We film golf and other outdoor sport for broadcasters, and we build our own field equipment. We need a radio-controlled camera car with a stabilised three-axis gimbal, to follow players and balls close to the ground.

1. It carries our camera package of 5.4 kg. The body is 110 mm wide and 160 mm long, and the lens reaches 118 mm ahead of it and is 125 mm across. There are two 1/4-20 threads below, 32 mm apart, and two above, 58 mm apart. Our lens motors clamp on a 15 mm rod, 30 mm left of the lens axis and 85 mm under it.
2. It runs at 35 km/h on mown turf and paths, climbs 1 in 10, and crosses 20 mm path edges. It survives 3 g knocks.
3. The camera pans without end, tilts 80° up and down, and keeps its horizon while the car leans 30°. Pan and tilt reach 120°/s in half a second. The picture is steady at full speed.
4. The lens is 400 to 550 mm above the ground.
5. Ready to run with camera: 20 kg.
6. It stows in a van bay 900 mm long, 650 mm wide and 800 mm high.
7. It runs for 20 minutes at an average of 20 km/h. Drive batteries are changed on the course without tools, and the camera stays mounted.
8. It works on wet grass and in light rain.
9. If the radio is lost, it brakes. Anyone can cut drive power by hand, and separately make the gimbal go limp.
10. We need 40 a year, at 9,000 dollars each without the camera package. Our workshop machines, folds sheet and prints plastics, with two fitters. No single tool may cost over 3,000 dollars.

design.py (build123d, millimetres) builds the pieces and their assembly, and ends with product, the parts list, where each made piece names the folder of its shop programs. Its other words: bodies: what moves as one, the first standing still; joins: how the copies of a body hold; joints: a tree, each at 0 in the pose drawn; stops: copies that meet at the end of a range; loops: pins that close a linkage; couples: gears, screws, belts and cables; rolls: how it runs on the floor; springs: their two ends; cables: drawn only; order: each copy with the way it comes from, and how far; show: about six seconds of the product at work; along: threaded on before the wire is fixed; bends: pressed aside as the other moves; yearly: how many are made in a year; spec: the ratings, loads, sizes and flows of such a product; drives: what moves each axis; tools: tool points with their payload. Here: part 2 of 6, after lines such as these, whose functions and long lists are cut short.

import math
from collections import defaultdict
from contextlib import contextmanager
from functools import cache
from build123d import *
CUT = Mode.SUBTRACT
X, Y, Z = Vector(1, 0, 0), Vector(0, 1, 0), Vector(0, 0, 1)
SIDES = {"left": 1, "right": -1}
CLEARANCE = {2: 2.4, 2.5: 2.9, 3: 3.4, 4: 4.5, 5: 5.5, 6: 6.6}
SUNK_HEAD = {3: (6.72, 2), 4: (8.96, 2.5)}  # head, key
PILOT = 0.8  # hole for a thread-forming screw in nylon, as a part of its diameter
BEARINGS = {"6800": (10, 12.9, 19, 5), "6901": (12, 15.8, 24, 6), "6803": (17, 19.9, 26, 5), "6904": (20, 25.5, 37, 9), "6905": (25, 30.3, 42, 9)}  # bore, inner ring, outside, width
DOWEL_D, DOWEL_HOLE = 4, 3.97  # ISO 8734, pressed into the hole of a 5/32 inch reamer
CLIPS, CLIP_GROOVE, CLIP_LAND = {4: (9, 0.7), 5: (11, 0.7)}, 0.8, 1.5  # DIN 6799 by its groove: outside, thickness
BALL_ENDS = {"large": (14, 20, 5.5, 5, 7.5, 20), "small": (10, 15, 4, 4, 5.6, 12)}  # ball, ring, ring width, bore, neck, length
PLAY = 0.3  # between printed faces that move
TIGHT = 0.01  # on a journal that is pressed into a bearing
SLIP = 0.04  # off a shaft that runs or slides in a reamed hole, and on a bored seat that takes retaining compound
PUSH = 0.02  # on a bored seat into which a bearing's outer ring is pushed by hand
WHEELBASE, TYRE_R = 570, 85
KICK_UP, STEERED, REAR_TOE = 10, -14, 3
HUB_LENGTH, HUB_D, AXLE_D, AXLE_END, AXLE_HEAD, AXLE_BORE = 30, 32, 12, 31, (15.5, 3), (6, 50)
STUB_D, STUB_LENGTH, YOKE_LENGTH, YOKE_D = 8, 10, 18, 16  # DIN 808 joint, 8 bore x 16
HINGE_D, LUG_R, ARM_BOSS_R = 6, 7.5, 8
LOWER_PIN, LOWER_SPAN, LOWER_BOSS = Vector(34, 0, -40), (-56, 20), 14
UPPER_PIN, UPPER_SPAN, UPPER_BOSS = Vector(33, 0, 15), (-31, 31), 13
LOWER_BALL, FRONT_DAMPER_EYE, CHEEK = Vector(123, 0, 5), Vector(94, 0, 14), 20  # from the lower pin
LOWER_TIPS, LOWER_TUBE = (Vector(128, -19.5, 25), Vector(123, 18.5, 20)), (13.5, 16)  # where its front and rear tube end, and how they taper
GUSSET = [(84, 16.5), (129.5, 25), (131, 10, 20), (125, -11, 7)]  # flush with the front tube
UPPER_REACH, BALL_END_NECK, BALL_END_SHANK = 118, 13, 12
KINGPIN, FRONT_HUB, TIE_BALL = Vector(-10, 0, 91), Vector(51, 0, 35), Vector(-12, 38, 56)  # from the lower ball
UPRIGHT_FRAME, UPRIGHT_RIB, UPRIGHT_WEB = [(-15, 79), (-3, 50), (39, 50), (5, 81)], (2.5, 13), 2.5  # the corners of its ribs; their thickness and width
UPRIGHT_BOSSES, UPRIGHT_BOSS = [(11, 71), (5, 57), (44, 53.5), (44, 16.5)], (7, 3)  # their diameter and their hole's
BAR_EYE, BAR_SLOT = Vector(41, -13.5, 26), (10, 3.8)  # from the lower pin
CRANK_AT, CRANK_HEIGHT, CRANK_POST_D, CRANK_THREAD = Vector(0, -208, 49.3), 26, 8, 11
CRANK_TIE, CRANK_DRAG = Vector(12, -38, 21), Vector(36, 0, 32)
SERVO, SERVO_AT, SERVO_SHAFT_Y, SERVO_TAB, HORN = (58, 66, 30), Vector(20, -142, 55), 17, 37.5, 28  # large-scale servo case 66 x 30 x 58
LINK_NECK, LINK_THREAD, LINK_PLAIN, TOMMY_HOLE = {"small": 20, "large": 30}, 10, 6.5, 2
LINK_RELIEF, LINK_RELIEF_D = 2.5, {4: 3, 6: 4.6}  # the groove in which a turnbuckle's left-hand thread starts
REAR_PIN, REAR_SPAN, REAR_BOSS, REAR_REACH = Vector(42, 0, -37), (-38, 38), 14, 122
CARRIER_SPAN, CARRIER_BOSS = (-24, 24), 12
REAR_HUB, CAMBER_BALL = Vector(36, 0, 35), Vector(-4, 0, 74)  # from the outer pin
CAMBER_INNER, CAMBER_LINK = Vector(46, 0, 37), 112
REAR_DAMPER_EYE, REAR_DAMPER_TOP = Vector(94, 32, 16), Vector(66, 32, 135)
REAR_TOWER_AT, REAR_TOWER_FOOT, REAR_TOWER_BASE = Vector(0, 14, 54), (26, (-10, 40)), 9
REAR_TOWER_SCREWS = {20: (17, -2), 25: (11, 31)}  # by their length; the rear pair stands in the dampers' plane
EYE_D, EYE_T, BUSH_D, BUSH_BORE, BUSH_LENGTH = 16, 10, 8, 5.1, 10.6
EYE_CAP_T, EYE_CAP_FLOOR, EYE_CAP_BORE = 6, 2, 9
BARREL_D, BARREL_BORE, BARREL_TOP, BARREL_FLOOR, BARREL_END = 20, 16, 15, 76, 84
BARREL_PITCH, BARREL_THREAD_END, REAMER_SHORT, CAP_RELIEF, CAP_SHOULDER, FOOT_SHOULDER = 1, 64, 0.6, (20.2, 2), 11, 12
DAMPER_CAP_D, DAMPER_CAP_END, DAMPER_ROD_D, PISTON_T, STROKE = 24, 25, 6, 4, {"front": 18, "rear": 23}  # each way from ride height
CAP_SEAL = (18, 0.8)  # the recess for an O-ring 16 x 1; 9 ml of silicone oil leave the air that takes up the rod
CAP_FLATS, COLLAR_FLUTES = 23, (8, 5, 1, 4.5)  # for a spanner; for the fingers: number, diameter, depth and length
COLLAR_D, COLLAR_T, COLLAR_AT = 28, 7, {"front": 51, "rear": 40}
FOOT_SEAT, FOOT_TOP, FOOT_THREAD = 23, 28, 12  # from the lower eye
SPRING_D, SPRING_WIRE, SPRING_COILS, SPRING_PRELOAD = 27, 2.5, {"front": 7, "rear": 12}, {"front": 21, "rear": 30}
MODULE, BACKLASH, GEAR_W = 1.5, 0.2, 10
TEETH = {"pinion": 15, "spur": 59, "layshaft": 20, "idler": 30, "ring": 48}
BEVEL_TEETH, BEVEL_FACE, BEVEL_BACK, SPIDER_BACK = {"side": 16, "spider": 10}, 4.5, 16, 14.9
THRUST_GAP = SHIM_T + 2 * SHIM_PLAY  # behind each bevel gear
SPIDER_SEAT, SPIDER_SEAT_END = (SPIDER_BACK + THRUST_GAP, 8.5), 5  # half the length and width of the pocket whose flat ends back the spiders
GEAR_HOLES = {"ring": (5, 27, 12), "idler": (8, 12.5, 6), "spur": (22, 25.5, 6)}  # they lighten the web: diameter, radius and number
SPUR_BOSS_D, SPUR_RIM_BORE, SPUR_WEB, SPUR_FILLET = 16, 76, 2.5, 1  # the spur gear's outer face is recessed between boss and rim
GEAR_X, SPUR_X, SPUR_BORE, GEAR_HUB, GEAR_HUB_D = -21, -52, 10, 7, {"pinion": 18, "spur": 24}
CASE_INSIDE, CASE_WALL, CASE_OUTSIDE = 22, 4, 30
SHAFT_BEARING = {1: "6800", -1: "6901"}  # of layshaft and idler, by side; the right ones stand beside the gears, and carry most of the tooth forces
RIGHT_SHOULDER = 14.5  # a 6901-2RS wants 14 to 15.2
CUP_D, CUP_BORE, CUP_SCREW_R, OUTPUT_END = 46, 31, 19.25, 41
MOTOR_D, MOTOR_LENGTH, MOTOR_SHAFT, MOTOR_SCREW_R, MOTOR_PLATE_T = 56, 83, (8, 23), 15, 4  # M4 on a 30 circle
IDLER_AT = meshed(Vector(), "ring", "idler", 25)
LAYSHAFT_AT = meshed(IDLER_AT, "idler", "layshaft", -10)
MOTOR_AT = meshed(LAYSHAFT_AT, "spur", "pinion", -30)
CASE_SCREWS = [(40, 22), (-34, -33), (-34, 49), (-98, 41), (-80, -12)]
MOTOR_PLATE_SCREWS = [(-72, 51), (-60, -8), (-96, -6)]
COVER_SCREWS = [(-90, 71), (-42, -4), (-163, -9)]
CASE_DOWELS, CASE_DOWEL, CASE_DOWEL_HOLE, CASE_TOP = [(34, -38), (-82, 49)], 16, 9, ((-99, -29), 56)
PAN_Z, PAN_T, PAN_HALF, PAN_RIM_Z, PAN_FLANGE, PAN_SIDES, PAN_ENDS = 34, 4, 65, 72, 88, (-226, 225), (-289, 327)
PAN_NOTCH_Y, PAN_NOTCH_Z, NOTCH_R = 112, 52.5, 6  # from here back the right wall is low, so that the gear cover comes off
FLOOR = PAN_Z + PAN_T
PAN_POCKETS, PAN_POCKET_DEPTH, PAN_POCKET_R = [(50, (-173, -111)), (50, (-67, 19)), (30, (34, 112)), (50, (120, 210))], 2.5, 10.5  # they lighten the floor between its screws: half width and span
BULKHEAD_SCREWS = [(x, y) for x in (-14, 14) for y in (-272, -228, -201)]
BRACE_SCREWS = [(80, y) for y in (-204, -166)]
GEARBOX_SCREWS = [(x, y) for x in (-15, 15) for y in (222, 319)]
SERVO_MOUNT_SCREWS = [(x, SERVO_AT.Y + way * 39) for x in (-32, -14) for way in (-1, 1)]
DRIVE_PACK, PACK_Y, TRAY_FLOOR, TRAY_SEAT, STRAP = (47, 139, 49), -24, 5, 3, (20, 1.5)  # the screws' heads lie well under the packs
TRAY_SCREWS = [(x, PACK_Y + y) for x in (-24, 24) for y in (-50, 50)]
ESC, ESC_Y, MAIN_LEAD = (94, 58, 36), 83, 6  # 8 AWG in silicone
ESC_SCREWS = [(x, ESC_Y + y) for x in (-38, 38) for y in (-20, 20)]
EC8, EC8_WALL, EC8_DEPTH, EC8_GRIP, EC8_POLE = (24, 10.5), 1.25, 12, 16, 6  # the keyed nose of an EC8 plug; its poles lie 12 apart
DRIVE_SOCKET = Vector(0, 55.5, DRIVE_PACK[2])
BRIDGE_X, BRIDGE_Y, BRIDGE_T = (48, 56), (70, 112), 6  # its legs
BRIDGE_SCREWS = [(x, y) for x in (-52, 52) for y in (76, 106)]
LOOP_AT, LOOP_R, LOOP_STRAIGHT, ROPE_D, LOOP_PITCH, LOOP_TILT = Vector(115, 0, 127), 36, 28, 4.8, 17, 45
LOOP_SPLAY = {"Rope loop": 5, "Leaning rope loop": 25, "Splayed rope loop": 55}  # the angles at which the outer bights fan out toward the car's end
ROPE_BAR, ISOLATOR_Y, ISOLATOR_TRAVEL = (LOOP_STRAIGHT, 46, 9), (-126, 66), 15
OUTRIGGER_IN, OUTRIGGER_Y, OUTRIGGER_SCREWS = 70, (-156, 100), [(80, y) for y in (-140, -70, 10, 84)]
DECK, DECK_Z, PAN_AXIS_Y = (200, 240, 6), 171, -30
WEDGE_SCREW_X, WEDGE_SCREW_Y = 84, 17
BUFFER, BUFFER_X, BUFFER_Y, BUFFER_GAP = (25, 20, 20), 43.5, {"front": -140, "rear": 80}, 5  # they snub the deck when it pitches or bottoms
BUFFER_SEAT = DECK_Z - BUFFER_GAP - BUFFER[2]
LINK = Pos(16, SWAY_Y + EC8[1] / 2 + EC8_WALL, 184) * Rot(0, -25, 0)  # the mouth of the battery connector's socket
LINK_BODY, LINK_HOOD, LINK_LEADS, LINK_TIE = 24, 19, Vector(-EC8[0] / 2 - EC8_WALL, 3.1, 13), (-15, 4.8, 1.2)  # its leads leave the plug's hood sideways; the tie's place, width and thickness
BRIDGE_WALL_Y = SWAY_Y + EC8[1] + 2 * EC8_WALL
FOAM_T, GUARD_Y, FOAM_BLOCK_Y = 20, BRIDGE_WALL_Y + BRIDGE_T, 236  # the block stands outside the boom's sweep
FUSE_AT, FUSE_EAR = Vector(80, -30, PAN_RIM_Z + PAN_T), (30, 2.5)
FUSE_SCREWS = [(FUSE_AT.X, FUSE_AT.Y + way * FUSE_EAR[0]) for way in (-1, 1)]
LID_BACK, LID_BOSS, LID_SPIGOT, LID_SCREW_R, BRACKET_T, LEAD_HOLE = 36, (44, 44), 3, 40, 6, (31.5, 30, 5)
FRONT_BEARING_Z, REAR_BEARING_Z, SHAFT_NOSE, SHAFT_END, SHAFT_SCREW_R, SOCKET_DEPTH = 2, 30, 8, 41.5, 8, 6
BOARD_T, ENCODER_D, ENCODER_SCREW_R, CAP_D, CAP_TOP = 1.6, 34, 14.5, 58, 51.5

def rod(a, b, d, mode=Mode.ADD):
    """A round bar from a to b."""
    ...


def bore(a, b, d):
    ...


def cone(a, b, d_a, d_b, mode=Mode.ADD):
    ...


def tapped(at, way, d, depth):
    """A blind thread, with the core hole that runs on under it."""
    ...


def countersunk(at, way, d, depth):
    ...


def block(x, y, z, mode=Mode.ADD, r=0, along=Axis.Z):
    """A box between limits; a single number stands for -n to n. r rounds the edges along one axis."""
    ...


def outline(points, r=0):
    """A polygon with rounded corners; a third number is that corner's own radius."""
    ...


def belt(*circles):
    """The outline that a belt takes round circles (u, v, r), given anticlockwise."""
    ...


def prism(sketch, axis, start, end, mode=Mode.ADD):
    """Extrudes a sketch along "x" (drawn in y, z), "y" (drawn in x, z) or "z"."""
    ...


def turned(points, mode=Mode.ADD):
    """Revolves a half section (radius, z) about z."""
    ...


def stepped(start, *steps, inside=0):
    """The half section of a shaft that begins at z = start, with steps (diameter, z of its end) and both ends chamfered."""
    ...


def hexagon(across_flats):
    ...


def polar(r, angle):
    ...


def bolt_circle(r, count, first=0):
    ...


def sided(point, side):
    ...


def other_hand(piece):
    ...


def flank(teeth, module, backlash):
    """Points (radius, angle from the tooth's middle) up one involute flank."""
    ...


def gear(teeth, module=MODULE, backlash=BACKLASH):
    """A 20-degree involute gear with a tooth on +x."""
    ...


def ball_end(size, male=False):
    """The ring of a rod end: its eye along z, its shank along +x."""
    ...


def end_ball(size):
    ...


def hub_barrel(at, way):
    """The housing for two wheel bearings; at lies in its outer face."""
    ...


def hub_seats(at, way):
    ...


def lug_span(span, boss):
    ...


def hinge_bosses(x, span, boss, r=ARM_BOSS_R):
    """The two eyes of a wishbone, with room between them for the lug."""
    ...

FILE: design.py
def make_left_lower_wishbone():
    """The screws of the lower ball and of the damper go in from behind."""
    ball, eye, gap = LOWER_BALL, FRONT_DAMPER_EYE, BALL_ENDS["large"][5] / 2
    roots, tips = [Vector(0, LOWER_SPAN[0] + LOWER_BOSS / 2, 0), Vector(0, LOWER_SPAN[1] - LOWER_BOSS / 2, 0)], LOWER_TIPS
    between = lambda k, f: roots[k] + (tips[k] - roots[k]) * f
    ahead = (tips[0] - roots[0]).cross(Z).normalized()
    flush = [at + ahead * (d / 2 - 0.2) for at, d in zip((roots[0], tips[0]), LOWER_TUBE)]
    face = Plane(flush[0], x_dir=flush[1] - flush[0], z_dir=(flush[1] - flush[0]).cross(tips[0] - roots[0] + Z * 1e3).normalized())
    boss = face.intersect(Axis(ball, Y))
    with BuildPart() as part:
        prism(outline(GUSSET), "y", -2 * CHEEK, -gap)
        split(bisect_by=face, keep=Keep.BOTTOM)
        prism(outline([(ball.X + 2, -gap), (ball.X + 10, -gap), (ball.X + 10, -gap - 8)]), "z", ball.Z + 5, tips[0].Z, CUT)  # room for the upright at full lock
        rod(boss + Y * 3, boss - Y * 1.8, 8)
        prism(outline([(ball.X - 46, 10), (ball.X + 1, 22), (ball.X + 1, 15), (ball.X + 10, 2, 5), (ball.X - 1, -5, 6)]), "y", gap, CHEEK)
        for root, tip in zip(roots, tips):
            cone(root, tip, *LOWER_TUBE)
        rod(between(0, 0.16), between(1, 0.42), 8)
        rod(between(1, 0.16), between(0, 0.42), 7.6)
        rod(between(0, 0.55), between(1, 0.55), 9)
        rod(eye - Y * (CHEEK + 5), eye + Y * CHEEK, 12)
        rod(between(0, 0.46) - Y * 9, between(0, 0.46), 9)
        with Locations(BAR_EYE):
            block(2, BAR_SLOT[0] / 2 + 4, (-20, 5), r=4.5, along=Axis.X)
            block(2, BAR_SLOT[0] / 2, BAR_SLOT[1] / 2, CUT, r=1.2, along=Axis.X)
        hinge_bosses(0, LOWER_SPAN, LOWER_BOSS)
        bore(between(0, 0.46) - Y * 9, between(0, 0.46) - Y * 2, 4)
        block((eye.X - 12, eye.X + 12), BUSH_LENGTH / 2, (0, 30), CUT)
        for at, depth in ((ball, 2 * CHEEK), (eye, CHEEK + 2)):
            bore(at + Y * (2 * CHEEK), at + Y * CHEEK, 9.5)
            bore(at + Y * CHEEK, at, 5.1)
            bore(at, at - Y * depth, 5 * PILOT)
    return part.part


def make_right_lower_wishbone():
    return other_hand(make_left_lower_wishbone())


def make_upper_wishbone():
    knee, end, leg = 72, UPPER_REACH - BALL_END_NECK, UPPER_SPAN[1] - UPPER_BOSS / 2
    with BuildPart() as part:
        for way in (-1, 1):
            rod((0, way * leg, 0), (knee, way * leg, 0), 12.4)
            with Locations((knee, way * leg, 0)):
                Sphere(6.5)
            rod((knee, way * leg, 0), (end - 9, 0, 0), 12)
        rod((end - 17, 0, 0), (end, 0, 0), 14)
        rod((18, -leg, 0), (18, leg, 0), 8)
        hinge_bosses(0, UPPER_SPAN, UPPER_BOSS)
        bore((end - BALL_END_SHANK - 2, 0, 0), (end, 0, 0), 6 * PILOT)
    return part.part


def make_left_upright():
    up, hub, (rib, wide), (boss, hole) = KINGPIN.normalized(), FRONT_HUB, UPRIGHT_RIB, UPRIGHT_BOSS
    pad, tie = KINGPIN - up * (BALL_ENDS["large"][5] / 2), TIE_BALL - Z * (BALL_ENDS["small"][5] / 2)
    truss, floor = outline(UPRIGHT_FRAME, 1.5), UPRIGHT_FRAME[1][1]
    with BuildPart() as part:
        hub_barrel(hub, X)
        rod(hub - X * HUB_LENGTH, hub - X * (HUB_LENGTH - 3), HUB_D + 2)
        rod(Z * BALL_END_NECK, Z * 26.5, 13)
        prism(outline([(0, BALL_END_NECK + 1), (5, BALL_END_NECK + 1), (14, 7, 4), (28, 6, 10), (46, 14), (46, 26), (0, 26)]), "y", -6, 6)  # a keel from the lower ball to the barrel
        for way in (-1, 1):
            for x in (22, 31):
                block((x, x + 6.5), (way * UPRIGHT_WEB / 2, way * 6), (12, 18), CUT, r=1.5, along=Axis.Y)
        prism(truss, "y", -UPRIGHT_WEB / 2, UPRIGHT_WEB / 2)
        prism(truss - Face(truss.outer_wire().offset_2d(-rib, kind=Kind.INTERSECTION)), "y", -wide / 2, wide / 2)
        block((18, 18 + rib), wide / 2 - 1, (floor + 1, 66))
        prism(outline([(-2, -wide / 2 - 2), (40, -wide / 2 - 2), (40, wide / 2 + 2), (22, 14, 6), (tie.X + 5, tie.Y), (tie.X - 4, tie.Y - 2), (-2, 12, 10)]), "z", floor - 3, floor + 0.5)  # the shelf that steers
        rod(pad - up * 20, pad, 13.5)
        rod(tie - Z * 12, tie, 11)
        rod(tie - Z * 7, hub + Vector(-23, 13, 4), 8)
        rod(tie - Z * 5 - Y * 3, pad - up * 17, 6)
        for x, z in UPRIGHT_BOSSES:
            rod((x, -wide / 2 - 1, z), (x, wide / 2 + 1, z), boss)
            bore((x, -wide, z), (x, wide, z), hole)
        bore((8.5, 9, 0), (8.5, 9, 21), 10.4)  # room for the wishbone's rear cheek at full lock and droop
        hub_seats(hub, X)
        block((hub.X - HUB_LENGTH - 8, hub.X - HUB_LENGTH), (-30, 0), (hub.Z - 12.5, hub.Z + 12.5), CUT)  # the inner bearing's way in
        bore(Z * BALL_END_NECK, Z * 27, 6 * PILOT)
        bore(pad - up * 17, pad, 5 * PILOT)
        bore(pad, pad + up * 5, 20)
        bore(tie - Z * 12, tie, 4 * PILOT)
        bore(tie, tie + Z * 3, 14)
    return part.part


def make_right_upright():
    return other_hand(make_left_upright())


def make_wishbone_ball_end():
    return ball_end("large", male=True)


def make_wishbone_ball():
    return end_ball("large")


def make_camber_ball_end():
    return ball_end("large")


def make_camber_ball():
    return end_ball("large")


def make_link_ball_end():
    return ball_end("small")


def make_link_ball():
    return end_ball("small")


# ================================================================ steering
def link_rod(centres, size):
    """A turnbuckle. z = 0 lies at the first ball; the thread at that end is left-handed, and the other right-handed."""
    thread, neck = (6 if size == "large" else 4), LINK_NECK[size]
    with BuildPart() as part:
        turned(stepped(neck - LINK_THREAD, (thread, neck + LINK_PLAIN - LINK_RELIEF), (LINK_RELIEF_D[thread], neck + LINK_PLAIN), (thread + 2, centres - neck - LINK_PLAIN), (thread, centres - neck + LINK_THREAD)))
        bore((-5, 0, centres / 2), (5, 0, centres / 2), TOMMY_HOLE)  # for the tommy bar that adjusts it
    return part.part


def make_tie_rod():
    return link_rod(TIE_ROD, "small")


def make_drag_link():
    return link_rod(DRAG_LINK, "small")


def make_camber_link():
    return link_rod(CAMBER_LINK, "large")


def make_bellcrank():
    drop = BALL_ENDS["small"][5] / 2
    with BuildPart() as part:
        rod((0, 0, 0), Z * CRANK_HEIGHT, 16)
        prism(belt((0, 0, 7.5), (-CRANK_TIE.X, CRANK_TIE.Y, 5.5), (CRANK_TIE.X, CRANK_TIE.Y, 5.5)), "z", CRANK_TIE.Z - drop - 10, CRANK_TIE.Z - drop)
        prism(belt((0, 0, 7.5), (CRANK_DRAG.X, 0, 5.5)), "z", CRANK_DRAG.Z - drop - 10, CRANK_DRAG.Z - drop)
        bore((0, 0, 0), Z * CRANK_HEIGHT, CRANK_POST_D + PLAY)
        for at in (CRANK_TIE, sided(CRANK_TIE, -1), CRANK_DRAG):
            bore(at, at - Z * 20, 4 * PILOT)
    return part.part


def make_bellcrank_post():
    top = CRANK_AT.Z - FLOOR + CRANK_HEIGHT + PLAY
    with BuildPart() as part:
        turned(stepped(0, (CRANK_POST_D, top), (13, top + 2.5)))
        tapped((0, 0, 0), Z, 4, CRANK_THREAD)
    return part.part


SERVO_SCREWS = [(y, z) for y in (-SERVO_TAB, SERVO_TAB) for z in (-8, 8)]


def make_steering_servo():
    """The origin lies in the middle of the face that carries the spline."""
    with BuildPart() as part:
        block((-SERVO[0], 0), SERVO[1] / 2, SERVO[2] / 2, r=3, along=Axis.X)
        block((-14, -11), SERVO_TAB + 4.5, SERVO[2] / 2 - 1, r=2, along=Axis.X)
        bore((-6, SERVO_SHAFT_Y, 0), (0, SERVO_SHAFT_Y, 0), 8.1)
        for y, z in SERVO_SCREWS:
            bore((-14, y, z), (-11, y, z), CLEARANCE[4])
    return part.part


def make_servo_saver_horn():
    with BuildPart() as part:
        rod((-6, 0, 0), (1, 0, 0), 8)
        rod((1, 0, 0), (12, 0, 0), 22)
        prism(belt((0, 0, 9), (0, HORN, 5)), "x", 2, 10)
        bore((2, 0, HORN), (10, 0, HORN), 4)
    return part.part


def make_servo_mount():
    """About the servo's origin: two walls, each screwed to the pan from below, under a shelf for the receiver."""
    floor, top, walls = FLOOR - SERVO_AT.Z, SERVO[2] / 2 + PLAY, (-SERVO[0], -14)
    with BuildPart() as part:
        block(walls, SERVO_TAB + 7, (floor, top + 3))
        block(walls, SERVO[1] / 2 + PLAY, (floor, top), CUT)
        block((-52, -31), SERVO_TAB + 7, (-1, top - 3), CUT, r=4, along=Axis.Y)
        for y, z in SERVO_SCREWS:
            bore((-26, y, z), (walls[1], y, z), 4 * PILOT)
        for x, y in SERVO_MOUNT_SCREWS:
            bore((x - SERVO_AT.X, y - SERVO_AT.Y, floor), (x - SERVO_AT.X, y - SERVO_AT.Y, floor + 14), 4 * PILOT)
    return part.part


def radio(length, width, height):
    """A receiver in its case, with a row of sockets at one end."""
    with BuildPart() as part:
        block(length / 2, width / 2, (0, height), r=2.5)
        block(length / 2 - 3, width / 2 - 3, (height - 0.5, height), CUT, r=2)
        block((length / 2 - 4, length / 2), width / 2 - 5, (2, height - 2.5), CUT)
    return part.part


def make_car_receiver():
    return radio(46, 32, 15)


# ================================================================ rear suspension
def make_left_rear_wishbone():
    eye = REAR_DAMPER_EYE
    inner, outer = REAR_SPAN[1] - REAR_BOSS / 2, CARRIER_SPAN[1] - CARRIER_BOSS / 2
    leg = lambda way, f: Vector(REAR_REACH * f, way * (inner + (outer - inner) * f), 0)
    with BuildPart() as part:
        for way in (-1, 1):
            cone(leg(way, 0), leg(way, 1), 15, 13)
            rod(leg(way, 0.17), leg(-way, 0.62), 8 + 0.2 * way)
        rod(leg(-1, 0.76), leg(1, 0.76), 10)
        prism(belt((eye.X - 10, 0, 4), (eye.X + 9, 0, 4), (eye.X, eye.Z, 6.5)), "y", eye.Y - 21, eye.Y - BUSH_LENGTH / 2)
        hinge_bosses(0, REAR_SPAN, REAR_BOSS)
        hinge_bosses(REAR_REACH, CARRIER_SPAN, CARRIER_BOSS, LUG_R)
        bore(eye, eye - Y * 21, 5 * PILOT)
    return part.part


def make_right_rear_wishbone():
    return other_hand(make_left_rear_wishbone())


REAR_AXLE_WAY = Vector(*polar(1, -REAR_TOE))


def make_left_hub_carrier():
    span, ball, seat = lug_span(CARRIER_SPAN, CARRIER_BOSS), CAMBER_BALL, BALL_ENDS["large"][5] / 2
    with BuildPart() as part:
        hub_barrel(REAR_HUB, REAR_AXLE_WAY)
        prism(belt((0, 0, LUG_R), (24, 22, 3), (10, 22, 3)), "y", *span)
        prism(belt((ball.X, ball.Z, 6.5), (12, 44, 4), (26, 44, 4)), "y", -seat - 13, -seat)
        block((8, 30), (-seat - 2, 0), (40, 50))
        hub_seats(REAR_HUB, REAR_AXLE_WAY)
        bore(Y * span[0], Y * span[1], HINGE_D)
        bore(ball, ball - Y * 25, 5 * PILOT)
    return part.part


def make_right_hub_carrier():
    return other_hand(make_left_hub_carrier())

def make_rear_tower():
    foot, plane = REAR_TOWER_AT, REAR_TOWER_AT.Y
    with BuildPart() as part:
        block(*REAR_TOWER_FOOT, (foot.Z, foot.Z + REAR_TOWER_BASE), r=4)
        for side in SIDES.values():
            top = sided(REAR_DAMPER_TOP, side)
            head, knee = Vector(side * 52, plane, top.Z + 3), Vector(side * 50, plane, top.Z - 32)
            rod((top.X, plane - 6, top.Z), top - Y * (BUSH_LENGTH / 2), 14)
            rod((side * 20, plane, foot.Z + 4), knee, 12)
            rod(knee, head, 11)
            rod((side * 20.5, REAR_DAMPER_TOP.Y + 1, foot.Z + 4), head - Z * 6, 9)  # a stay that takes the damper's thrust to the rear screw
            rod(knee - Y * 8, knee + Y * 8, 15)
            rod(head - X * (side * 4), (top.X, plane, top.Z), 11.5)
            rod(knee, (-side * 48, plane, top.Z + 2), 7 + 0.2 * side)
        rod((-52, plane, REAR_DAMPER_TOP.Z + 3), (52, plane, REAR_DAMPER_TOP.Z + 3), 9)
        for side in SIDES.values():
            top = sided(REAR_DAMPER_TOP, side)
            bore(top, top - Y * 22, 5 * PILOT)
            for x, y in REAR_TOWER_SCREWS.values():
                bore((side * x, y, foot.Z), (side * x, y, foot.Z + REAR_TOWER_BASE), CLEARANCE[5])
        block(40, 50, (0, foot.Z), CUT)
    return part.part


# ================================================================ dampers
def eye_flats(start, end):
    """Two flats and the bore of a damper's eye."""
    for way in (-1, 1):
        block(EYE_D, (way * EYE_T / 2, way * EYE_D), (start, end), CUT)
    bore(Y * -EYE_D, Y * EYE_D, BUSH_D)


def make_damper_cap():
    r, shoulder = EYE_D / 2, CAP_SHOULDER
    with BuildPart() as part:
        turned([(0, -r), (r, -r, 6), (r, shoulder), (DAMPER_CAP_D / 2 - 2, shoulder), (DAMPER_CAP_D / 2, shoulder + 2), (DAMPER_CAP_D / 2, DAMPER_CAP_END),
                (BARREL_D / 2, DAMPER_CAP_END), (BARREL_D / 2, BARREL_TOP), (0, BARREL_TOP)])  # M20 x 1 inside
        bore(Z * BARREL_TOP, Z * (BARREL_TOP + CAP_RELIEF[1]), CAP_RELIEF[0])
        bore(Z * BARREL_TOP, Z * (BARREL_TOP - CAP_SEAL[1]), CAP_SEAL[0])
        prism(hexagon(CAP_FLATS), "z", -r, DAMPER_CAP_END, Mode.INTERSECT)
        eye_flats(-r, shoulder)
    return part.part


SEAL_Z, SEAL_GROOVE = (BARREL_FLOOR + BARREL_END) / 2, (9.3, 2.5)


def make_damper_barrel():
    with BuildPart() as part:
        turned(stepped(BARREL_TOP, (BARREL_D, BARREL_END), inside=DAMPER_ROD_D))  # M20 x 1 for the cap and the collar
        bore(Z * BARREL_TOP, Z * BARREL_FLOOR, BARREL_BORE - 0.5)
        bore(Z * BARREL_TOP, Z * (BARREL_FLOOR - REAMER_SHORT), BARREL_BORE)
        bore(Z * (SEAL_Z - SEAL_GROOVE[1] / 2), Z * (SEAL_Z + SEAL_GROOVE[1] / 2), SEAL_GROOVE[0])
    return part.part


def make_spring_collar():
    count, d, depth, length = COLLAR_FLUTES
    with BuildPart() as part:
        turned(stepped(0, (COLLAR_D, COLLAR_T), (SPRING_D - 2 * SPRING_WIRE - 0.2, COLLAR_T + 2), inside=BARREL_D))
        for x, y in bolt_circle((COLLAR_D + d) / 2 - depth, count, 180 / count):
            bore((x, y, 0), (x, y, length), d)
    return part.part


PISTON_HOLES = bolt_circle(5.5, 3)
PISTON_AT = {end: BARREL_FLOOR - stroke - PISTON_T - CLIP_GROOVE for end, stroke in STROKE.items()}  # its lower clip meets the barrel's floor at full droop


def make_damper_piston():
    with BuildPart() as part:
        turned(stepped(0, (BARREL_BORE - 0.15, PISTON_T), inside=DAMPER_ROD_D))
        with Locations([(*p, PISTON_T) for p in PISTON_HOLES]):
            Hole(0.75)
    return part.part


def damper_rod(end):
    d, top, low = DAMPER_ROD_D - SLIP, PISTON_AT[end], PISTON_AT[end] + PISTON_T
    with BuildPart() as part:
        turned(stepped(top - CLIP_GROOVE - CLIP_LAND, (d, top - CLIP_GROOVE), (4, top), (d, low), (4, low + CLIP_GROOVE), (d, DAMPER_LENGTH[end] - FOOT_TOP + FOOT_THREAD - 2)))  # M6 at its foot
    return part.part


def make_front_damper_rod():
    return damper_rod("front")


def make_rear_damper_rod():
    return damper_rod("rear")


def make_damper_foot():
    """z runs from its eye up to the spring seat."""
    r, shoulder = EYE_D / 2 - 1, FOOT_SHOULDER
    spigot = SPRING_D / 2 - SPRING_WIRE - 0.1
    with BuildPart() as part:
        turned([(0, -r), (r, -r, 6), (r, FOOT_SEAT - 7), (COLLAR_D / 2, FOOT_SEAT - 2), (COLLAR_D / 2, FOOT_SEAT), (spigot, FOOT_SEAT), (spigot, FOOT_TOP - 1), (spigot - 1, FOOT_TOP), (0, FOOT_TOP)])
        eye_flats(-r, shoulder)
        tapped(Z * FOOT_TOP, -Z, 6, FOOT_THREAD)
    return part.part


def bump_stop(end):
    grip = DAMPER_ROD_D / 2 - 0.1
    with BuildPart() as part:
        turned([(grip, 0), (6, 0), (6, bump_stop_length(end)), (grip, bump_stop_length(end))])
    return part.part


def bump_stop_length(end):
    return DAMPER_LENGTH[end] - FOOT_TOP - BARREL_END - STROKE[end]


def make_front_bump_stop():
    return bump_stop("front")


def make_rear_bump_stop():
    return bump_stop("rear")


def spring_length(end):
    return DAMPER_LENGTH[end] - FOOT_SEAT - COLLAR_AT[end] - COLLAR_T


def coil_spring(end):
    with BuildPart() as part:
        rod((0, 0, 0), Z * spring_length(end), SPRING_D)
        bore((0, 0, 0), Z * spring_length(end), SPRING_D - 2 * SPRING_WIRE)
    return part.part


def make_front_spring():
    return coil_spring("front")


def make_rear_spring():
    return coil_spring("rear")


def make_damper_bush():
    with BuildPart() as part:
        turned(stepped(-BUSH_LENGTH / 2, (BUSH_D - SLIP, BUSH_LENGTH / 2), inside=BUSH_BORE))
    return part.part


def make_damper_eye_cap():
    """Clamps the bush, and keeps the eye on it."""
    with BuildPart() as part:
        turned([(BUSH_BORE / 2, 0), (EYE_D / 2, 0), (EYE_D / 2, EYE_CAP_T, 2.5), (EYE_CAP_BORE / 2, EYE_CAP_T), (EYE_CAP_BORE / 2, EYE_CAP_FLOOR), (BUSH_BORE / 2, EYE_CAP_FLOOR)])
    return part.part


# ================================================================ drive
def gearbox_half(side):
    floor, skin = FLOOR - TYRE_R, CASE_INSIDE + CASE_WALL
    shafts = [(Vector(), "ring", "6803"), (IDLER_AT, "idler", SHAFT_BEARING[side]), (LAYSHAFT_AT, "layshaft", SHAFT_BEARING[side])]
    room = {name: MODULE * (TEETH[name] / 2 + 1) + 1.5 for _, name, _ in shafts}
    across = lambda y, z, a, b: (Vector(side * a, y, z), Vector(side * b, y, z))
    pin, ball = sided(REAR_PIN, side), sided(CAMBER_INNER, side)
    lug, seat = lug_span(REAR_SPAN, REAR_BOSS), BALL_ENDS["large"][5] / 2
    with BuildPart() as part:
        for at, name, size in shafts:
            rod(*across(at.Y, at.Z, 0, skin), 2 * (room[name] + CASE_WALL))
            rod(*across(at.Y, at.Z, 0, CASE_OUTSIDE), BEARINGS[size][2] + 9)
        prism(outline([(42, floor), (42, -10), (-92, 5), (-72, floor)], 0), "x", 0, side * skin)
        block((0, side * skin), REAR_TOWER_FOOT[1], (12, REAR_TOWER_AT.Z))
        block((0, side * skin), CASE_TOP[0], (30, CASE_TOP[1]))
        prism(belt((pin.X, pin.Z, LUG_R), (side * 22, -20, 3), (side * 22, floor + 3, 3)) if side > 0 else belt((pin.X, pin.Z, LUG_R), (side * 22, floor + 3, 3), (side * 22, -20, 3)), "y", *lug)
        prism(belt((ball.X, ball.Z, 6.5), (side * 20, 32, 11)), "y", -seat - 13, -seat)
        for y, z in CASE_SCREWS:
            rod(*across(y, z, 0, 14), 11)
        for y, z in MOTOR_PLATE_SCREWS if side < 0 else []:
            rod(*across(y, z, 14, CASE_OUTSIDE), 11)
        for at, name, size in shafts:
            _, _, d, width = BEARINGS[size]
            bore(*across(at.Y, at.Z, 0, CASE_INSIDE), 2 * room[name])
            bore(*across(at.Y, at.Z, 0, CASE_INSIDE + width), d + PUSH)
            bore(*across(at.Y, at.Z, 0, CASE_OUTSIDE if name == "ring" or side < 0 else CASE_OUTSIDE - 2), d - 3)  # on the right, the motor plate covers layshaft and idler
        prism(outline([(-46, -39), (-50, -8), (-71, -16), (-62, -30)], 3), "x", 0, side * skin, CUT)
        for y, z in CASE_SCREWS:
            bore(*across(y, z, 0, 14), CLEARANCE[4] if side > 0 else 4 * PILOT)
            if side > 0:
                bore(*across(y, z, 14, CASE_OUTSIDE), 8)
        for y, z in MOTOR_PLATE_SCREWS if side < 0 else []:
            bore(*across(y, z, 16, CASE_OUTSIDE), 4 * PILOT)
        for x, y in GEARBOX_SCREWS:
            bore((x, y - WHEELBASE / 2, floor), (x, y - WHEELBASE / 2, floor + 11), 4 * PILOT)
        for y, z in CASE_DOWELS:  # tight in the right half, and a push fit in the left
            bore(*across(y, z, 0, CASE_DOWEL_HOLE), DOWEL_D if side > 0 else DOWEL_HOLE)
        for length, (x, y) in REAR_TOWER_SCREWS.items():
            bore((side * x, y, REAR_TOWER_AT.Z + REAR_TOWER_BASE - length - 2), (side * x, y, REAR_TOWER_AT.Z), 5 * PILOT)
        bore(pin + Y * lug[0], pin + Y * lug[1], HINGE_D)
        bore(ball, ball - Y * 25, 5 * PILOT)
    return part.part


def make_left_gearbox_half():
    return gearbox_half(1)


def make_right_gearbox_half():
    return gearbox_half(-1)


def cover_outline(margin):
    return belt(*((at.Y, at.Z, MODULE * (TEETH[name] / 2 + 1) + extra + margin) for at, name, extra in ((LAYSHAFT_AT, "spur", 1.5), (MOTOR_AT, "pinion", 7.5))))


def make_motor_plate():
    """Flat: x, y here are y, z of the car."""
    with BuildPart() as part:
        prism(belt((LAYSHAFT_AT.Y, LAYSHAFT_AT.Z, 57.5), (MOTOR_AT.Y, MOTOR_AT.Z, 31)), "z", 0, MOTOR_PLATE_T)
        for at, d in ((LAYSHAFT_AT, 14), (MOTOR_AT, 18)):
            bore((at.Y, at.Z, 0), (at.Y, at.Z, MOTOR_PLATE_T), d)
        for u, v in MOTOR_PLATE_SCREWS + [(MOTOR_AT.Y + u, MOTOR_AT.Z + v) for u, v in bolt_circle(MOTOR_SCREW_R, 4, 45)]:
            bore((u, v, 0), (u, v, MOTOR_PLATE_T), CLEARANCE[4])
        for u, v in COVER_SCREWS:
            bore((u, v, 0), (u, v, MOTOR_PLATE_T), 3)
    return part.part


COVER_LUG = 5


def make_gear_cover():
    seat, inside = -CASE_OUTSIDE - MOTOR_PLATE_T, SPUR_X - 2.5
    with BuildPart() as part:
        prism(cover_outline(2), "x", inside - 2, seat)
        fillet(part.faces().sort_by(Axis.X)[0].edges(), 3)
        for y, z in COVER_SCREWS:
            rod((seat - COVER_LUG, y, z), (seat, y, z), 11)
        prism(cover_outline(0), "x", inside, seat, CUT)
        for y, z in COVER_SCREWS:
            bore((seat - COVER_LUG, y, z), (seat, y, z), CLEARANCE[3])
        for k in range(-2, 3):
            block((inside - 2.8, inside - 1), (LAYSHAFT_AT.Y - 32 + 2 * k * k, LAYSHAFT_AT.Y + 32 - 2 * k * k), (LAYSHAFT_AT.Z + 11 * k - 1.5, LAYSHAFT_AT.Z + 11 * k + 1.5))
    return part.part


def make_drive_motor():
    """The shaft leaves toward -z; the leads stand on the far end."""
    with BuildPart() as part:
        fins = [(MOTOR_D / 2 - 2 * (k % 2), z) for k in range(13) for z in (12 + 4.5 * k, 16.5 + 4.5 * k)]
        turned([(MOTOR_SHAFT[0] / 2 + 0.05, 0), (MOTOR_D / 2, 0), *fins[1:-1], (MOTOR_D / 2, MOTOR_LENGTH - 2), (MOTOR_D / 2 - 2, MOTOR_LENGTH), (0, MOTOR_LENGTH), (0, 20), (MOTOR_SHAFT[0] / 2 + 0.05, 20)])
        for x, y in bolt_circle(MOTOR_SCREW_R, 4, 45):
            bore((x, y, 0), (x, y, 9), 4)
        for x in (-10, 0, 10):
            rod((x, 20, MOTOR_LENGTH - 6), (x, 32, MOTOR_LENGTH - 6), 7)
    return part.part


def make_drive_motor_shaft():
    with BuildPart() as part:
        rod(Z * -MOTOR_SHAFT[1], Z * 20, MOTOR_SHAFT[0])
        block((MOTOR_SHAFT[0] / 2 - 0.5, 5), 5, (-MOTOR_SHAFT[1], -3), CUT)
    return part.part


def hub_gear(name, hole):
    """z = 0 lies in the outer face of the teeth; the hub follows them."""
    hub_d = GEAR_HUB_D[name]
    with BuildPart() as part:
        prism(gear(TEETH[name]), "z", 0, GEAR_W)
        rod(Z * GEAR_W, Z * (GEAR_W + GEAR_HUB), hub_d)
        bore((0, 0, 0), Z * (GEAR_W + GEAR_HUB), hole)
        pin = Z * (GEAR_W + GEAR_HUB / 2)
        if name == "pinion":
            bore(pin, pin + X * hub_d, 4)
        else:
            bore(pin - Y * hub_d, pin + Y * hub_d, 3)
            boss, rim, floor = SPUR_BOSS_D / 2, SPUR_RIM_BORE / 2, GEAR_W - SPUR_WEB
            turned([(boss, 0), (rim, 0), (rim, floor, SPUR_FILLET), (boss, floor, SPUR_FILLET)], CUT)
            lighten(name, 0)
    return part.part


def make_pinion():
    return hub_gear("pinion", MOTOR_SHAFT[0])


def make_spur_gear():
    """Steel, against the hardened pinion; the teeth get tacky molybdenum disulphide gear grease before the cover goes on."""
    return hub_gear("spur", SPUR_BORE)


def gear_shaft(name, start):
    """z is the car's x. These teeth and the differential's get the spur gear's grease before the halves are closed."""
    journal, land, _, width = BEARINGS[SHAFT_BEARING[1]]
    right_journal, _, _, right_width = BEARINGS[SHAFT_BEARING[-1]]
    stub = [(SPUR_BORE - SLIP, -CASE_INSIDE - right_width - 1)] if name == "layshaft" else []
    with BuildPart() as part:
        turned(stepped(start, *stub, (right_journal + TIGHT, -CASE_INSIDE), (RIGHT_SHOULDER, GEAR_X), (land - 0.4, CASE_INSIDE), (journal + TIGHT, CASE_INSIDE + width)))
        prism(gear(TEETH[name]), "z", GEAR_X, GEAR_X + GEAR_W)
        r, face = (land - 0.4) / 2, GEAR_X + GEAR_W
        turned([(0, face - 1), (r + 2, face - 1), (r + 2, face), (r, face, 0.8), (r, face + 2), (0, face + 2)])  # a fillet against quench cracks
        if name == "layshaft":
            pin = Z * (SPUR_X + GEAR_W + GEAR_HUB / 2)
            bore(pin - Y * SPUR_BORE, pin + Y * SPUR_BORE, 3)
        else:
            lighten(name)
    return part.part


def make_layshaft():
    return gear_shaft("layshaft", SPUR_X)


def make_idler_gear():
    return gear_shaft("idler", -CASE_INSIDE - BEARINGS[SHAFT_BEARING[-1]][3])


CUP_SCREWS, CUP_FACE, CUP_THREAD = bolt_circle(CUP_SCREW_R, 4, 45), GEAR_X + GEAR_W - 2, 9.5
OUTPUT_SEAL = (24, 10.4, 2)  # where the O-ring lies along the output shaft, and its groove


def trunnion(way):
    """The hub that carries a differential's bearing outside and an output shaft inside."""
    journal, land, _, width = BEARINGS["6803"]
    rod(Z * (way * (CASE_INSIDE - 2)), Z * (way * CASE_INSIDE), land - 0.4)
    rod(Z * (way * CASE_INSIDE), Z * (way * (CASE_INSIDE + width + 1)), journal + TIGHT)
    bore((0, 0, 0), Z * (way * CASE_OUTSIDE), STUB_D)
    bore(Z * (way * (OUTPUT_SEAL[0] - OUTPUT_SEAL[2] / 2)), Z * (way * (OUTPUT_SEAL[0] + OUTPUT_SEAL[2] / 2)), OUTPUT_SEAL[1])


def web_holes(name, face=GEAR_X):
    d, r, count = GEAR_HOLES[name]
    return [(Vector(x, y, face), d) for x, y in bolt_circle(r, count, 180 / count)]


def lighten(name, face=GEAR_X):
    for at, d in web_holes(name, face):
        bore(at, at + Z * GEAR_W, d)


def make_ring_gear():
    with BuildPart() as part:
        prism(gear(TEETH["ring"]), "z", GEAR_X, GEAR_X + GEAR_W)
        trunnion(-1)
        bore(Z * (-BEVEL_BACK - THRUST_GAP), (0, 0, 0), CUP_BORE - 4)
        bore(Z * CUP_FACE, (0, 0, 0), CUP_D)
        for x, y in CUP_SCREWS:
            countersunk((x, y, GEAR_X), Z, 3, GEAR_W)
        lighten("ring")
    return part.part


def make_differential_cup():
    with BuildPart() as part:
        turned(stepped(CUP_FACE, (CUP_D - SLIP, CASE_INSIDE - 2)))
        trunnion(1)
        bore(Z * CUP_FACE, Z * (BEVEL_BACK + THRUST_GAP), CUP_BORE)
        block(*SPIDER_SEAT, (CUP_FACE, SPIDER_SEAT_END), CUT, r=3.5)
        bore(X * -CUP_D, X * CUP_D, DOWEL_HOLE)
        for x, y in CUP_SCREWS:
            tapped((x, y, CUP_FACE), Z, 3, CUP_THREAD)
    return part.part


def bevel_gear(name, mate):
    """A straight bevel gear with its apex at the origin and a tooth on +x; the flanks are those of its back cone."""
    teeth = BEVEL_TEETH[name]
    angle = math.atan2(teeth, BEVEL_TEETH[mate])
    pitch_r, height, virtual = MODULE * teeth / 2, MODULE * BEVEL_TEETH[mate] / 2, teeth / math.cos(angle)
    up = flank(virtual, MODULE, 0.25)
    up = [(MODULE * (virtual / 2 - 1.25), up[0][1]), *up[1:-1], ((up[-1][0] + up[-2][0]) / 2, (up[-1][1] + up[-2][1]) / 2)]
    points = []
    for k in range(teeth):
        for r, a in [(r, -a) for r, a in up] + up[::-1]:
            rise = r - MODULE * virtual / 2
            radius, z = pitch_r + rise * math.cos(angle), height - rise * math.sin(angle)
            points.append(polar(radius / z, 360 * k / teeth + a / math.cos(angle)))
    cone_distance = math.hypot(pitch_r, height)
    rim = lambda distance, rise: (distance * math.sin(angle) + rise * math.cos(angle), distance * math.cos(angle) - rise * math.sin(angle))
    toe, heel = rim(cone_distance - BEVEL_FACE, -2), rim(cone_distance, -2.6)
    with BuildPart() as part:
        loft([Pos(0, 0, z) * outline([(x * z, y * z) for x, y in points]) for z in (3, 15)], ruled=True)
        turned([(0, toe[1]), toe, rim(cone_distance - BEVEL_FACE, 2), rim(cone_distance, 2), heel, (0, heel[1])], Mode.INTERSECT)
        rod(Z * (heel[1] - 0.5), Z * (BEVEL_BACK if name == "side" else SPIDER_BACK), 15 if name == "side" else 9)
        bore((0, 0, 0), Z * 20, STUB_D - SLIP if name == "side" else DOWEL_D + 0.06)
        if name == "side":
            bore((0, -10, BEVEL_PIN_Z), (0, 10, BEVEL_PIN_Z), 3)
    return part.part


BEVEL_PIN_Z = 13


def make_side_bevel():
    return bevel_gear("side", "spider")


def make_spider_bevel():
    return bevel_gear("spider", "side")


def make_output_shaft():
    with BuildPart() as part:
        turned(stepped(7, (STUB_D - SLIP, OUTPUT_END)))
        for z in (BEVEL_PIN_Z, OUTPUT_END - STUB_LENGTH / 2):
            bore((0, -STUB_D, z), (0, STUB_D, z), 3)
    return part.part


def fork(length):
    """A fork whose pivot lies along x at the origin, on a hub that reaches toward -z."""
    rod(Z * -length, Z * 4.5, YOKE_D)
    block(4.6, YOKE_D, (-7.5, 5), CUT)
    for way in (-1, 1):
        prism(outline([(way * 3.2, 5), (way * 3.2, -3), (way * 8.5, -8), (way * 8.5, 5)]), "x", -YOKE_D, YOKE_D, CUT)
    bore(X * -YOKE_D, X * YOKE_D, 4.05)


def make_half_shaft_yoke():
    with BuildPart() as part:
        fork(YOKE_LENGTH)
        bore(Z * -YOKE_LENGTH, Z * (STUB_LENGTH + 0.3 - YOKE_LENGTH), STUB_D)
        bore((0, -YOKE_D, STUB_LENGTH / 2 - YOKE_LENGTH), (0, YOKE_D, STUB_LENGTH / 2 - YOKE_LENGTH), 3)
    return part.part


def make_half_shaft_cross():
    with BuildPart() as part:
        block(4.5, 4.5, 2.5, r=2)
        rod(X * -7.6, X * 7.6, 4)
        rod(Y * -7.6, Y * 7.6, 4)
    return part.part


def make_half_shaft_sleeve():
    with BuildPart() as part:
        fork(12)
        rod(Z * -64, Z * -12, 13)
        prism(hexagon(8.06), "z", -64, -16, CUT)
    return part.part


def make_half_shaft_spline():
    with BuildPart() as part:
        fork(14)
        prism(hexagon(8), "z", -70, -14)
    return part.part


# ================================================================ chassis pan and supply
def bent_strip(points, t):
    """The section of a sheet whose one face runs through points, with the metal on the left and inside radii of one thickness."""
    ways = [(Vector(b) - Vector(a)).normalized() for a, b in zip(points, points[1:])]
    near, far = [], []
    for k, p in enumerate(points):
        before, after = ways[max(k - 1, 0)], ways[min(k, len(ways) - 1)]
        normal, turn = Z.cross(before + after).normalized(), before.cross(after).Z
        q = Vector(p) + normal * (t / normal.dot(Z.cross(before)))
        near.append((*p, 0 if abs(turn) < 1e-6 else 2 * t if turn > 0 else t))
        far.append((q.X, q.Y, 0 if abs(turn) < 1e-6 else t if turn > 0 else 2 * t))
    return outline(near + far[::-1])


PAN_SECTION = [(-PAN_FLANGE, PAN_RIM_Z - PAN_T), (-PAN_HALF, PAN_RIM_Z - PAN_T), (-PAN_HALF, PAN_Z), (PAN_HALF, PAN_Z), (PAN_HALF, PAN_RIM_Z - PAN_T), (PAN_FLANGE, PAN_RIM_Z - PAN_T)]
PAN_TONGUES = [[(-54, PAN_SIDES[0]), (-23, PAN_SIDES[0] - 36), (-23, PAN_ENDS[0], 5), (23, PAN_ENDS[0], 5), (23, PAN_SIDES[0] - 36), (54, PAN_SIDES[0])],
               [(54, PAN_SIDES[1]), (30, PAN_SIDES[1] + 18), (30, PAN_ENDS[1], 5), (-30, PAN_ENDS[1], 5), (-30, PAN_SIDES[1] + 18), (-54, PAN_SIDES[1])]]
FLOOR_SCREWS = BULKHEAD_SCREWS + GEARBOX_SCREWS + SERVO_MOUNT_SCREWS + BRIDGE_SCREWS + [(0, CRANK_AT.Y)]


def make_chassis_pan():
    with BuildPart() as part:
        prism(bent_strip(PAN_SECTION, PAN_T), "y", *PAN_SIDES)
        for tongue in PAN_TONGUES:
            prism(outline(tongue), "z", PAN_Z, FLOOR)
        block((-PAN_FLANGE, 0), (PAN_NOTCH_Y, PAN_ENDS[1]), (PAN_NOTCH_Z, 2 * PAN_RIM_Z), CUT, r=NOTCH_R, along=Axis.X)
        for half, span in PAN_POCKETS:
            block(half, span, (FLOOR - PAN_POCKET_DEPTH, FLOOR), CUT, r=PAN_POCKET_R)
        for x, y in FLOOR_SCREWS:
            countersunk((x, y, PAN_Z), Z, 4, PAN_T)
        for x, y in ESC_SCREWS:
            countersunk((x, y, PAN_Z), Z, 3, PAN_T)
        for x, y in TRAY_SCREWS:
            bore((x, y, PAN_Z), (x, y, FLOOR), 3)
        for x, y in OUTRIGGER_SCREWS + BRACE_SCREWS:
            for side in SIDES.values():
                bore((side * x, y, PAN_RIM_Z - PAN_T), (side * x, y, PAN_RIM_Z), 4)
    return part.part


def make_battery_tray():
    half, long = DRIVE_PACK[0] + PLAY, DRIVE_PACK[1] / 2 + PLAY
    with BuildPart() as part:
        block(half + 2.5, long + 2.5, (0, 24), r=3)
        block(half, long, (TRAY_FLOOR, 24), CUT)
        block(half + 3, STRAP[0] / 2 + 0.5, (0, STRAP[1] + PLAY), CUT)
        for side in SIDES.values():
            block((side * DRIVE_PACK[0], side * (half + 3)), STRAP[0] / 2 + 0.5, (0, 24), CUT)
            block(half - 8, (side * 16, side * 42), (0, TRAY_FLOOR), CUT, r=5)
        for x, y in TRAY_SCREWS:
            bore((x, y - PACK_Y, TRAY_SEAT), (x, y - PACK_Y, TRAY_FLOOR), SUNK_HEAD[3][0])
            countersunk((x, y - PACK_Y, TRAY_SEAT), -Z, 3, TRAY_SEAT)
    return part.part


def ec8(margin=0):
    """The section of an EC8 plug: one end is round and the other square, so that it goes in one way only."""
    x, y = (size / 2 + margin for size in EC8)
    return outline([(-x, -y, 1 + margin), (x, -y, 5 + margin), (x, y, 5 + margin), (-x, y, 1 + margin)])


def make_drive_pack():
    with BuildPart() as part:
        block(DRIVE_PACK[0] / 2, DRIVE_PACK[1] / 2, (0, DRIVE_PACK[2]), r=2, along=Axis.Y)
        prism(Pos(0, DRIVE_SOCKET.Y) * ec8(), "z", DRIVE_SOCKET.Z - EC8_DEPTH, DRIVE_SOCKET.Z, CUT)
        with Locations(DRIVE_SOCKET - Y * 18):
            block(7.5, 2.2, (-6, 0), CUT)  # the balance socket, JST-XH with 5 ways
    return part.part


def ec8_plug():
    with BuildPart() as part:
        prism(ec8(TIGHT), "z", -EC8_DEPTH, 0)
        prism(ec8(EC8_WALL), "z", 0, EC8_GRIP)
        for z in (5, 8, 11):  # grip grooves
            for way in (-1, 1):
                block(6, (way * (EC8[1] / 2 + 0.5), way * EC8[1]), (z, z + 1.5), CUT)
    return part.part


def make_drive_plug():
    return ec8_plug()


def strap(half, low, high):
    """A closed band round x = -half to half and z = low to high."""
    with BuildPart() as part:
        block(half + STRAP[1], STRAP[0] / 2, (low - STRAP[1], high + STRAP[1]), r=STRAP[1], along=Axis.Y)
        block(half, STRAP[0] / 2, (low, high), CUT)
    return part.part


def make_drive_pack_strap():
    return strap(DRIVE_PACK[0], STRAP[1] + PLAY, TRAY_FLOOR + DRIVE_PACK[2])


def make_speed_controller():
    with BuildPart() as part:
        block(ESC[0] / 2, ESC[1] / 2, (0, ESC[2]), r=5)
        block(24, 24, (ESC[2], ESC[2] + 12), r=4)
        bore(Z * (ESC[2] + 9), Z * (ESC[2] + 12), 44)
        rod(Z * (ESC[2] + 9), Z * (ESC[2] + 11.5), 18)
        for y in (-16, 0, 16):
            rod((35, y, ESC[2]), (35, y, ESC[2] + 4), 8)
        for y in (-10, 10):
            rod((-35, y, ESC[2]), (-35, y, ESC[2] + 4), 8)
        for x, y in ESC_SCREWS:
            bore((x, y - ESC_Y, 0), (x, y - ESC_Y, 7), 3)
    return part.part


def make_main_fuse():
    with BuildPart() as part:
        block(9, 25, (0, 14), r=3)
        block(5, FUSE_EAR[0] + 4.5, (0, FUSE_EAR[1]), r=3)
        for way in (-1, 1):
            rod((0, way * 16, 14), (0, way * 16, 18), 8)
            bore((0, way * FUSE_EAR[0], 0), (0, way * FUSE_EAR[0], FUSE_EAR[1]), CLEARANCE[3])
    return part.part


def make_battery_link():
    with BuildPart() as part:
        prism(ec8(TIGHT), "z", -EC8_DEPTH, 0)
        prism(ec8(EC8_WALL), "z", 0, LINK_HOOD)
        fillet(part.faces().sort_by(Axis.Z)[-1].edges(), 1.5)
        for way in (-1, 1):
            block((-4, 8), (way * (EC8[1] / 2 + 0.5), way * EC8[1]), (4, LINK_HOOD - 5), CUT, r=2, along=Axis.Y)  # for finger and thumb
    return part.part


def make_link_socket():
    """z = 0 lies in its mouth."""
    with BuildPart() as part:
        prism(ec8(EC8_WALL), "z", -LINK_BODY, 0)
        prism(ec8(), "z", -EC8_DEPTH, 0, CUT)
    return part.part


def tie_room(margin):
    """The section round which the socket's tie runs: the socket, and the wall behind it."""
    x, y = (size / 2 + EC8_WALL + margin for size in EC8)
    return outline([(-x, -y, 1 + EC8_WALL + margin), (x, -y, 5 + EC8_WALL + margin), (x, y + BRIDGE_T - 2), (-x, y + BRIDGE_T - 2)])

def make_link_tie():
    z, width, t = LINK_TIE
    with BuildPart() as part:
        prism(tie_room(t) - tie_room(0), "z", z - width / 2, z + width / 2)
    return part.part


def make_link_bridge():
    """Stands over the speed controller, and carries the link's socket, the foam guard and the deck's rear buffers."""
    (inner, outer), (front, back), under = BRIDGE_X, BRIDGE_Y, BUFFER_SEAT - BRIDGE_T
    with BuildPart() as part:
        prism(outline([(-outer, FLOOR), (-inner, FLOOR), (-inner, under, 14), (inner, under, 14), (inner, FLOOR), (outer, FLOOR), (outer, BUFFER_SEAT), (-outer, BUFFER_SEAT)]), "y", front, back)
        block(outer, (back, GUARD_Y), (under, BUFFER_SEAT))
        prism(outline([(-40, BUFFER_SEAT), (48, BUFFER_SEAT), (48, LINK.position.Z, 5), (0, LINK.position.Z, 5)]), "y", BRIDGE_WALL_Y, GUARD_Y)
        block(BUFFER_X - BUFFER[0] / 2, (front + 8, BRIDGE_WALL_Y), (under - 5, BUFFER_SEAT), CUT, r=3)  # the main leads' way
        block(outer, (front + 10, back - 10), (FLOOR + 18, under - 16), CUT, r=8, along=Axis.X)
        for x, y in BRIDGE_SCREWS:
            bore((x, y, FLOOR), (x, y, FLOOR + 14), 4 * PILOT)
        block((0, inner - 1), (front + 26, BRIDGE_WALL_Y), (under - 5, BUFFER_SEAT), CUT, r=3)
        z, width, t = LINK_TIE
        add(LINK * extrude(Pos(0, 0, z) * (tie_room(2) - tie_room(0)), width / 2 + PLAY, both=True, mode=Mode.PRIVATE), mode=CUT)  # the tie's way
    return part.part


def make_deck_buffer():
    with BuildPart() as part:
        block(BUFFER[0] / 2, BUFFER[1] / 2, (0, BUFFER[2]), r=2)
    return part.part


def make_foam_guard():
    """Flat: x, y here are x, z of the car."""
    hem, arch = 112, BUFFER_SEAT - BRIDGE_T
    with BuildPart() as part:
        prism(outline([(-118, hem), (-70, hem), (-62, arch, 14), (62, arch, 14), (70, hem), (106, hem), (106, 140), (128, 165, 6), (118, 194, 3), (76, 190, 50),
                       (34, 211, 50), (-36, 205, 60), (-88, 214, 34), (-126, 192, 14), (-118, 140)]), "z", 0, FOAM_T)
    return part.part


def make_foam_block():
    seat = TYRE_R + CASE_TOP[1]
    with BuildPart() as part:
        prism(outline([(-26, seat), (26, seat), (63, 172, 8), (63, 200, 10), (49, 232, 5), (17, 215, 30), (-53, 207, 12), (-57, 172, 10)]), "z", 0, FOAM_T)
    return part.part


# ================================================================ isolator and deck
def loop_frame(side, y):
    """x runs along the rope through the bars, z from the lower bar to the upper."""
    return Pos(side * LOOP_AT.X, y, LOOP_AT.Z) * Rot(0, 0, 0 if side > 0 else 180) * Rot(0, -LOOP_TILT, 0)


def on(place, *point):
    return (place * Pos(*point)).position


BAR_FACE = LOOP_R + ROPE_BAR[2] / 2
TAB_END = 16
TAB_TIP = on(loop_frame(1, 0), TAB_END, 0, -BAR_FACE - PAN_T)
OUTRIGGER_SECTION = [(OUTRIGGER_IN, PAN_RIM_Z), (TAB_TIP.X - (TAB_TIP.Z - PAN_RIM_Z) / math.tan(math.radians(LOOP_TILT)), PAN_RIM_Z), (TAB_TIP.X, TAB_TIP.Z)]
OUTRIGGER_WINDOW_X, OUTRIGGER_WINDOWS = (91, 111), [(-96, -40), (-28, 36)]
OUTRIGGER_NOTCH, OUTRIGGER_NOTCH_Y = 26, (-102, 42)  # between the isolators, where the drive packs slide out


def outrigger(side):
    with BuildPart() as part:
        prism(bent_strip(OUTRIGGER_SECTION, PAN_T), "y", *OUTRIGGER_Y)
        for span in OUTRIGGER_WINDOWS:
            block(OUTRIGGER_WINDOW_X, span, (0, 100), CUT, r=NOTCH_R)
        with Locations(loop_frame(1, 0)):
            block((TAB_END - OUTRIGGER_NOTCH, 2 * TAB_END), OUTRIGGER_NOTCH_Y, (-BAR_FACE - PAN_T - 1, 1 - BAR_FACE), CUT, r=NOTCH_R)
        for x, y in OUTRIGGER_SCREWS:
            bore((x, y, 0), (x, y, 100), CLEARANCE[4])
        for y in ISOLATOR_Y:
            for way in (-1, 1):
                bore(*(on(loop_frame(1, y), 0, way * LOOP_PITCH / 2, -BAR_FACE - depth) for depth in (0, PAN_T)), CLEARANCE[4])
        for x, y in FUSE_SCREWS if side > 0 else []:
            bore((x, y, 0), (x, y, 100), 3)
        if side < 0:
            mirror(about=Plane.YZ, mode=Mode.REPLACE)
    return part.part


def make_left_outrigger():
    return outrigger(1)


def make_right_outrigger():
    return outrigger(-1)


def rope_loop(name):
    """Its outer bight swings toward +y."""
    half, (reach, swing) = LOOP_STRAIGHT / 2, polar(LOOP_R, LOOP_SPLAY[name])
    with BuildPart() as part:
        for way in (-1, 1):
            rod((-half, 0, way * LOOP_R), (half, 0, way * LOOP_R), ROPE_D)
        revolve(Plane((-half, 0, -LOOP_R), z_dir=X) * Face(Wire.make_circle(ROPE_D / 2)), Axis((-half, 0, 0), Y), 180)
        with BuildLine() as bight:
            lead, belly = half + 0.55 * LOOP_R, Vector(half + 1.1 * reach, 1.4 * swing, 0)
            Bezier((half, 0, -LOOP_R), (lead, 0, -LOOP_R), belly + Vector(10, 0, -0.7 * LOOP_R), belly + Vector(10, 0, 0.7 * LOOP_R), (lead, 0, LOOP_R), (half, 0, LOOP_R))
        sweep(Plane((half, 0, -LOOP_R), z_dir=X) * Face(Wire.make_circle(ROPE_D / 2)), bight.line)
    return part.part


def make_rope_bar():
    with BuildPart() as part:
        block(*(size / 2 for size in ROPE_BAR), r=3, along=Axis.X)
        for k in (-1, 0, 1):
            bore((-LOOP_STRAIGHT, k * LOOP_PITCH, 0), (LOOP_STRAIGHT, k * LOOP_PITCH, 0), ROPE_D)
        for way in (-1, 1):
            bore((0, way * LOOP_PITCH / 2, -10), (0, way * LOOP_PITCH / 2, 10), 4)
    return part.part


def make_deck_wedge():
    """About the deck's middle line, at the y of its isolator."""
    frame = loop_frame(1, 0)
    low, high = on(frame, -9, 0, BAR_FACE), on(frame, 9, 0, BAR_FACE)
    with BuildPart() as part:
        prism(outline([(low.X, low.Z), (high.X, high.Z), (high.X, DECK_Z), (low.X - 6, DECK_Z), (low.X - 6, low.Z + 6)]), "y", -ROPE_BAR[1] / 2, ROPE_BAR[1] / 2)
        for way in (-1, 1):
            bore(*(on(frame, 0, way * LOOP_PITCH / 2, BAR_FACE + z) for z in (0, 6)), CLEARANCE[4])
            bore(*(on(frame, 0, way * LOOP_PITCH / 2, BAR_FACE + z) for z in (6, 40)), 8)
            bore((WEDGE_SCREW_X, way * WEDGE_SCREW_Y, DECK_Z), (WEDGE_SCREW_X, way * WEDGE_SCREW_Y, DECK_Z - 12), 4 * PILOT)
    return part.part


DECK_SCREWS = [(side * WEDGE_SCREW_X, y - PAN_AXIS_Y + way * WEDGE_SCREW_Y) for side in (1, -1) for y in ISOLATOR_Y for way in (-1, 1)]
MOUNT_SCREWS = [(-18, 18), (18, 18), (-19, -10)]


def make_deck():
    """About the pan axis."""
    with BuildPart() as part:
        block(DECK[0] / 2, DECK[1] / 2, (0, DECK[2]), r=6)
        for side in SIDES.values():
            for way in (-1, 1):
                block((side * 8, side * 66), (way * 46, way * 100), (0, DECK[2]), CUT, r=10)
            block((side * 48, side * 82), 36, (0, DECK[2]), CUT, r=10)
        for x, y in DECK_SCREWS:
            countersunk((x, y, DECK[2]), -Z, 4, DECK[2])
        for x, y in MOUNT_SCREWS:
            bore((x, y, 0), (x, y, DECK[2]), CLEARANCE[5])
    return part.part


# ================================================================ gimbal motors
LID_SCREWS, SHAFT_SCREWS = bolt_circle(LID_SCREW_R, 6), bolt_circle(SHAFT_SCREW_R, 4)
ENCODER_SCREWS = bolt_circle(ENCODER_SCREW_R, 2)
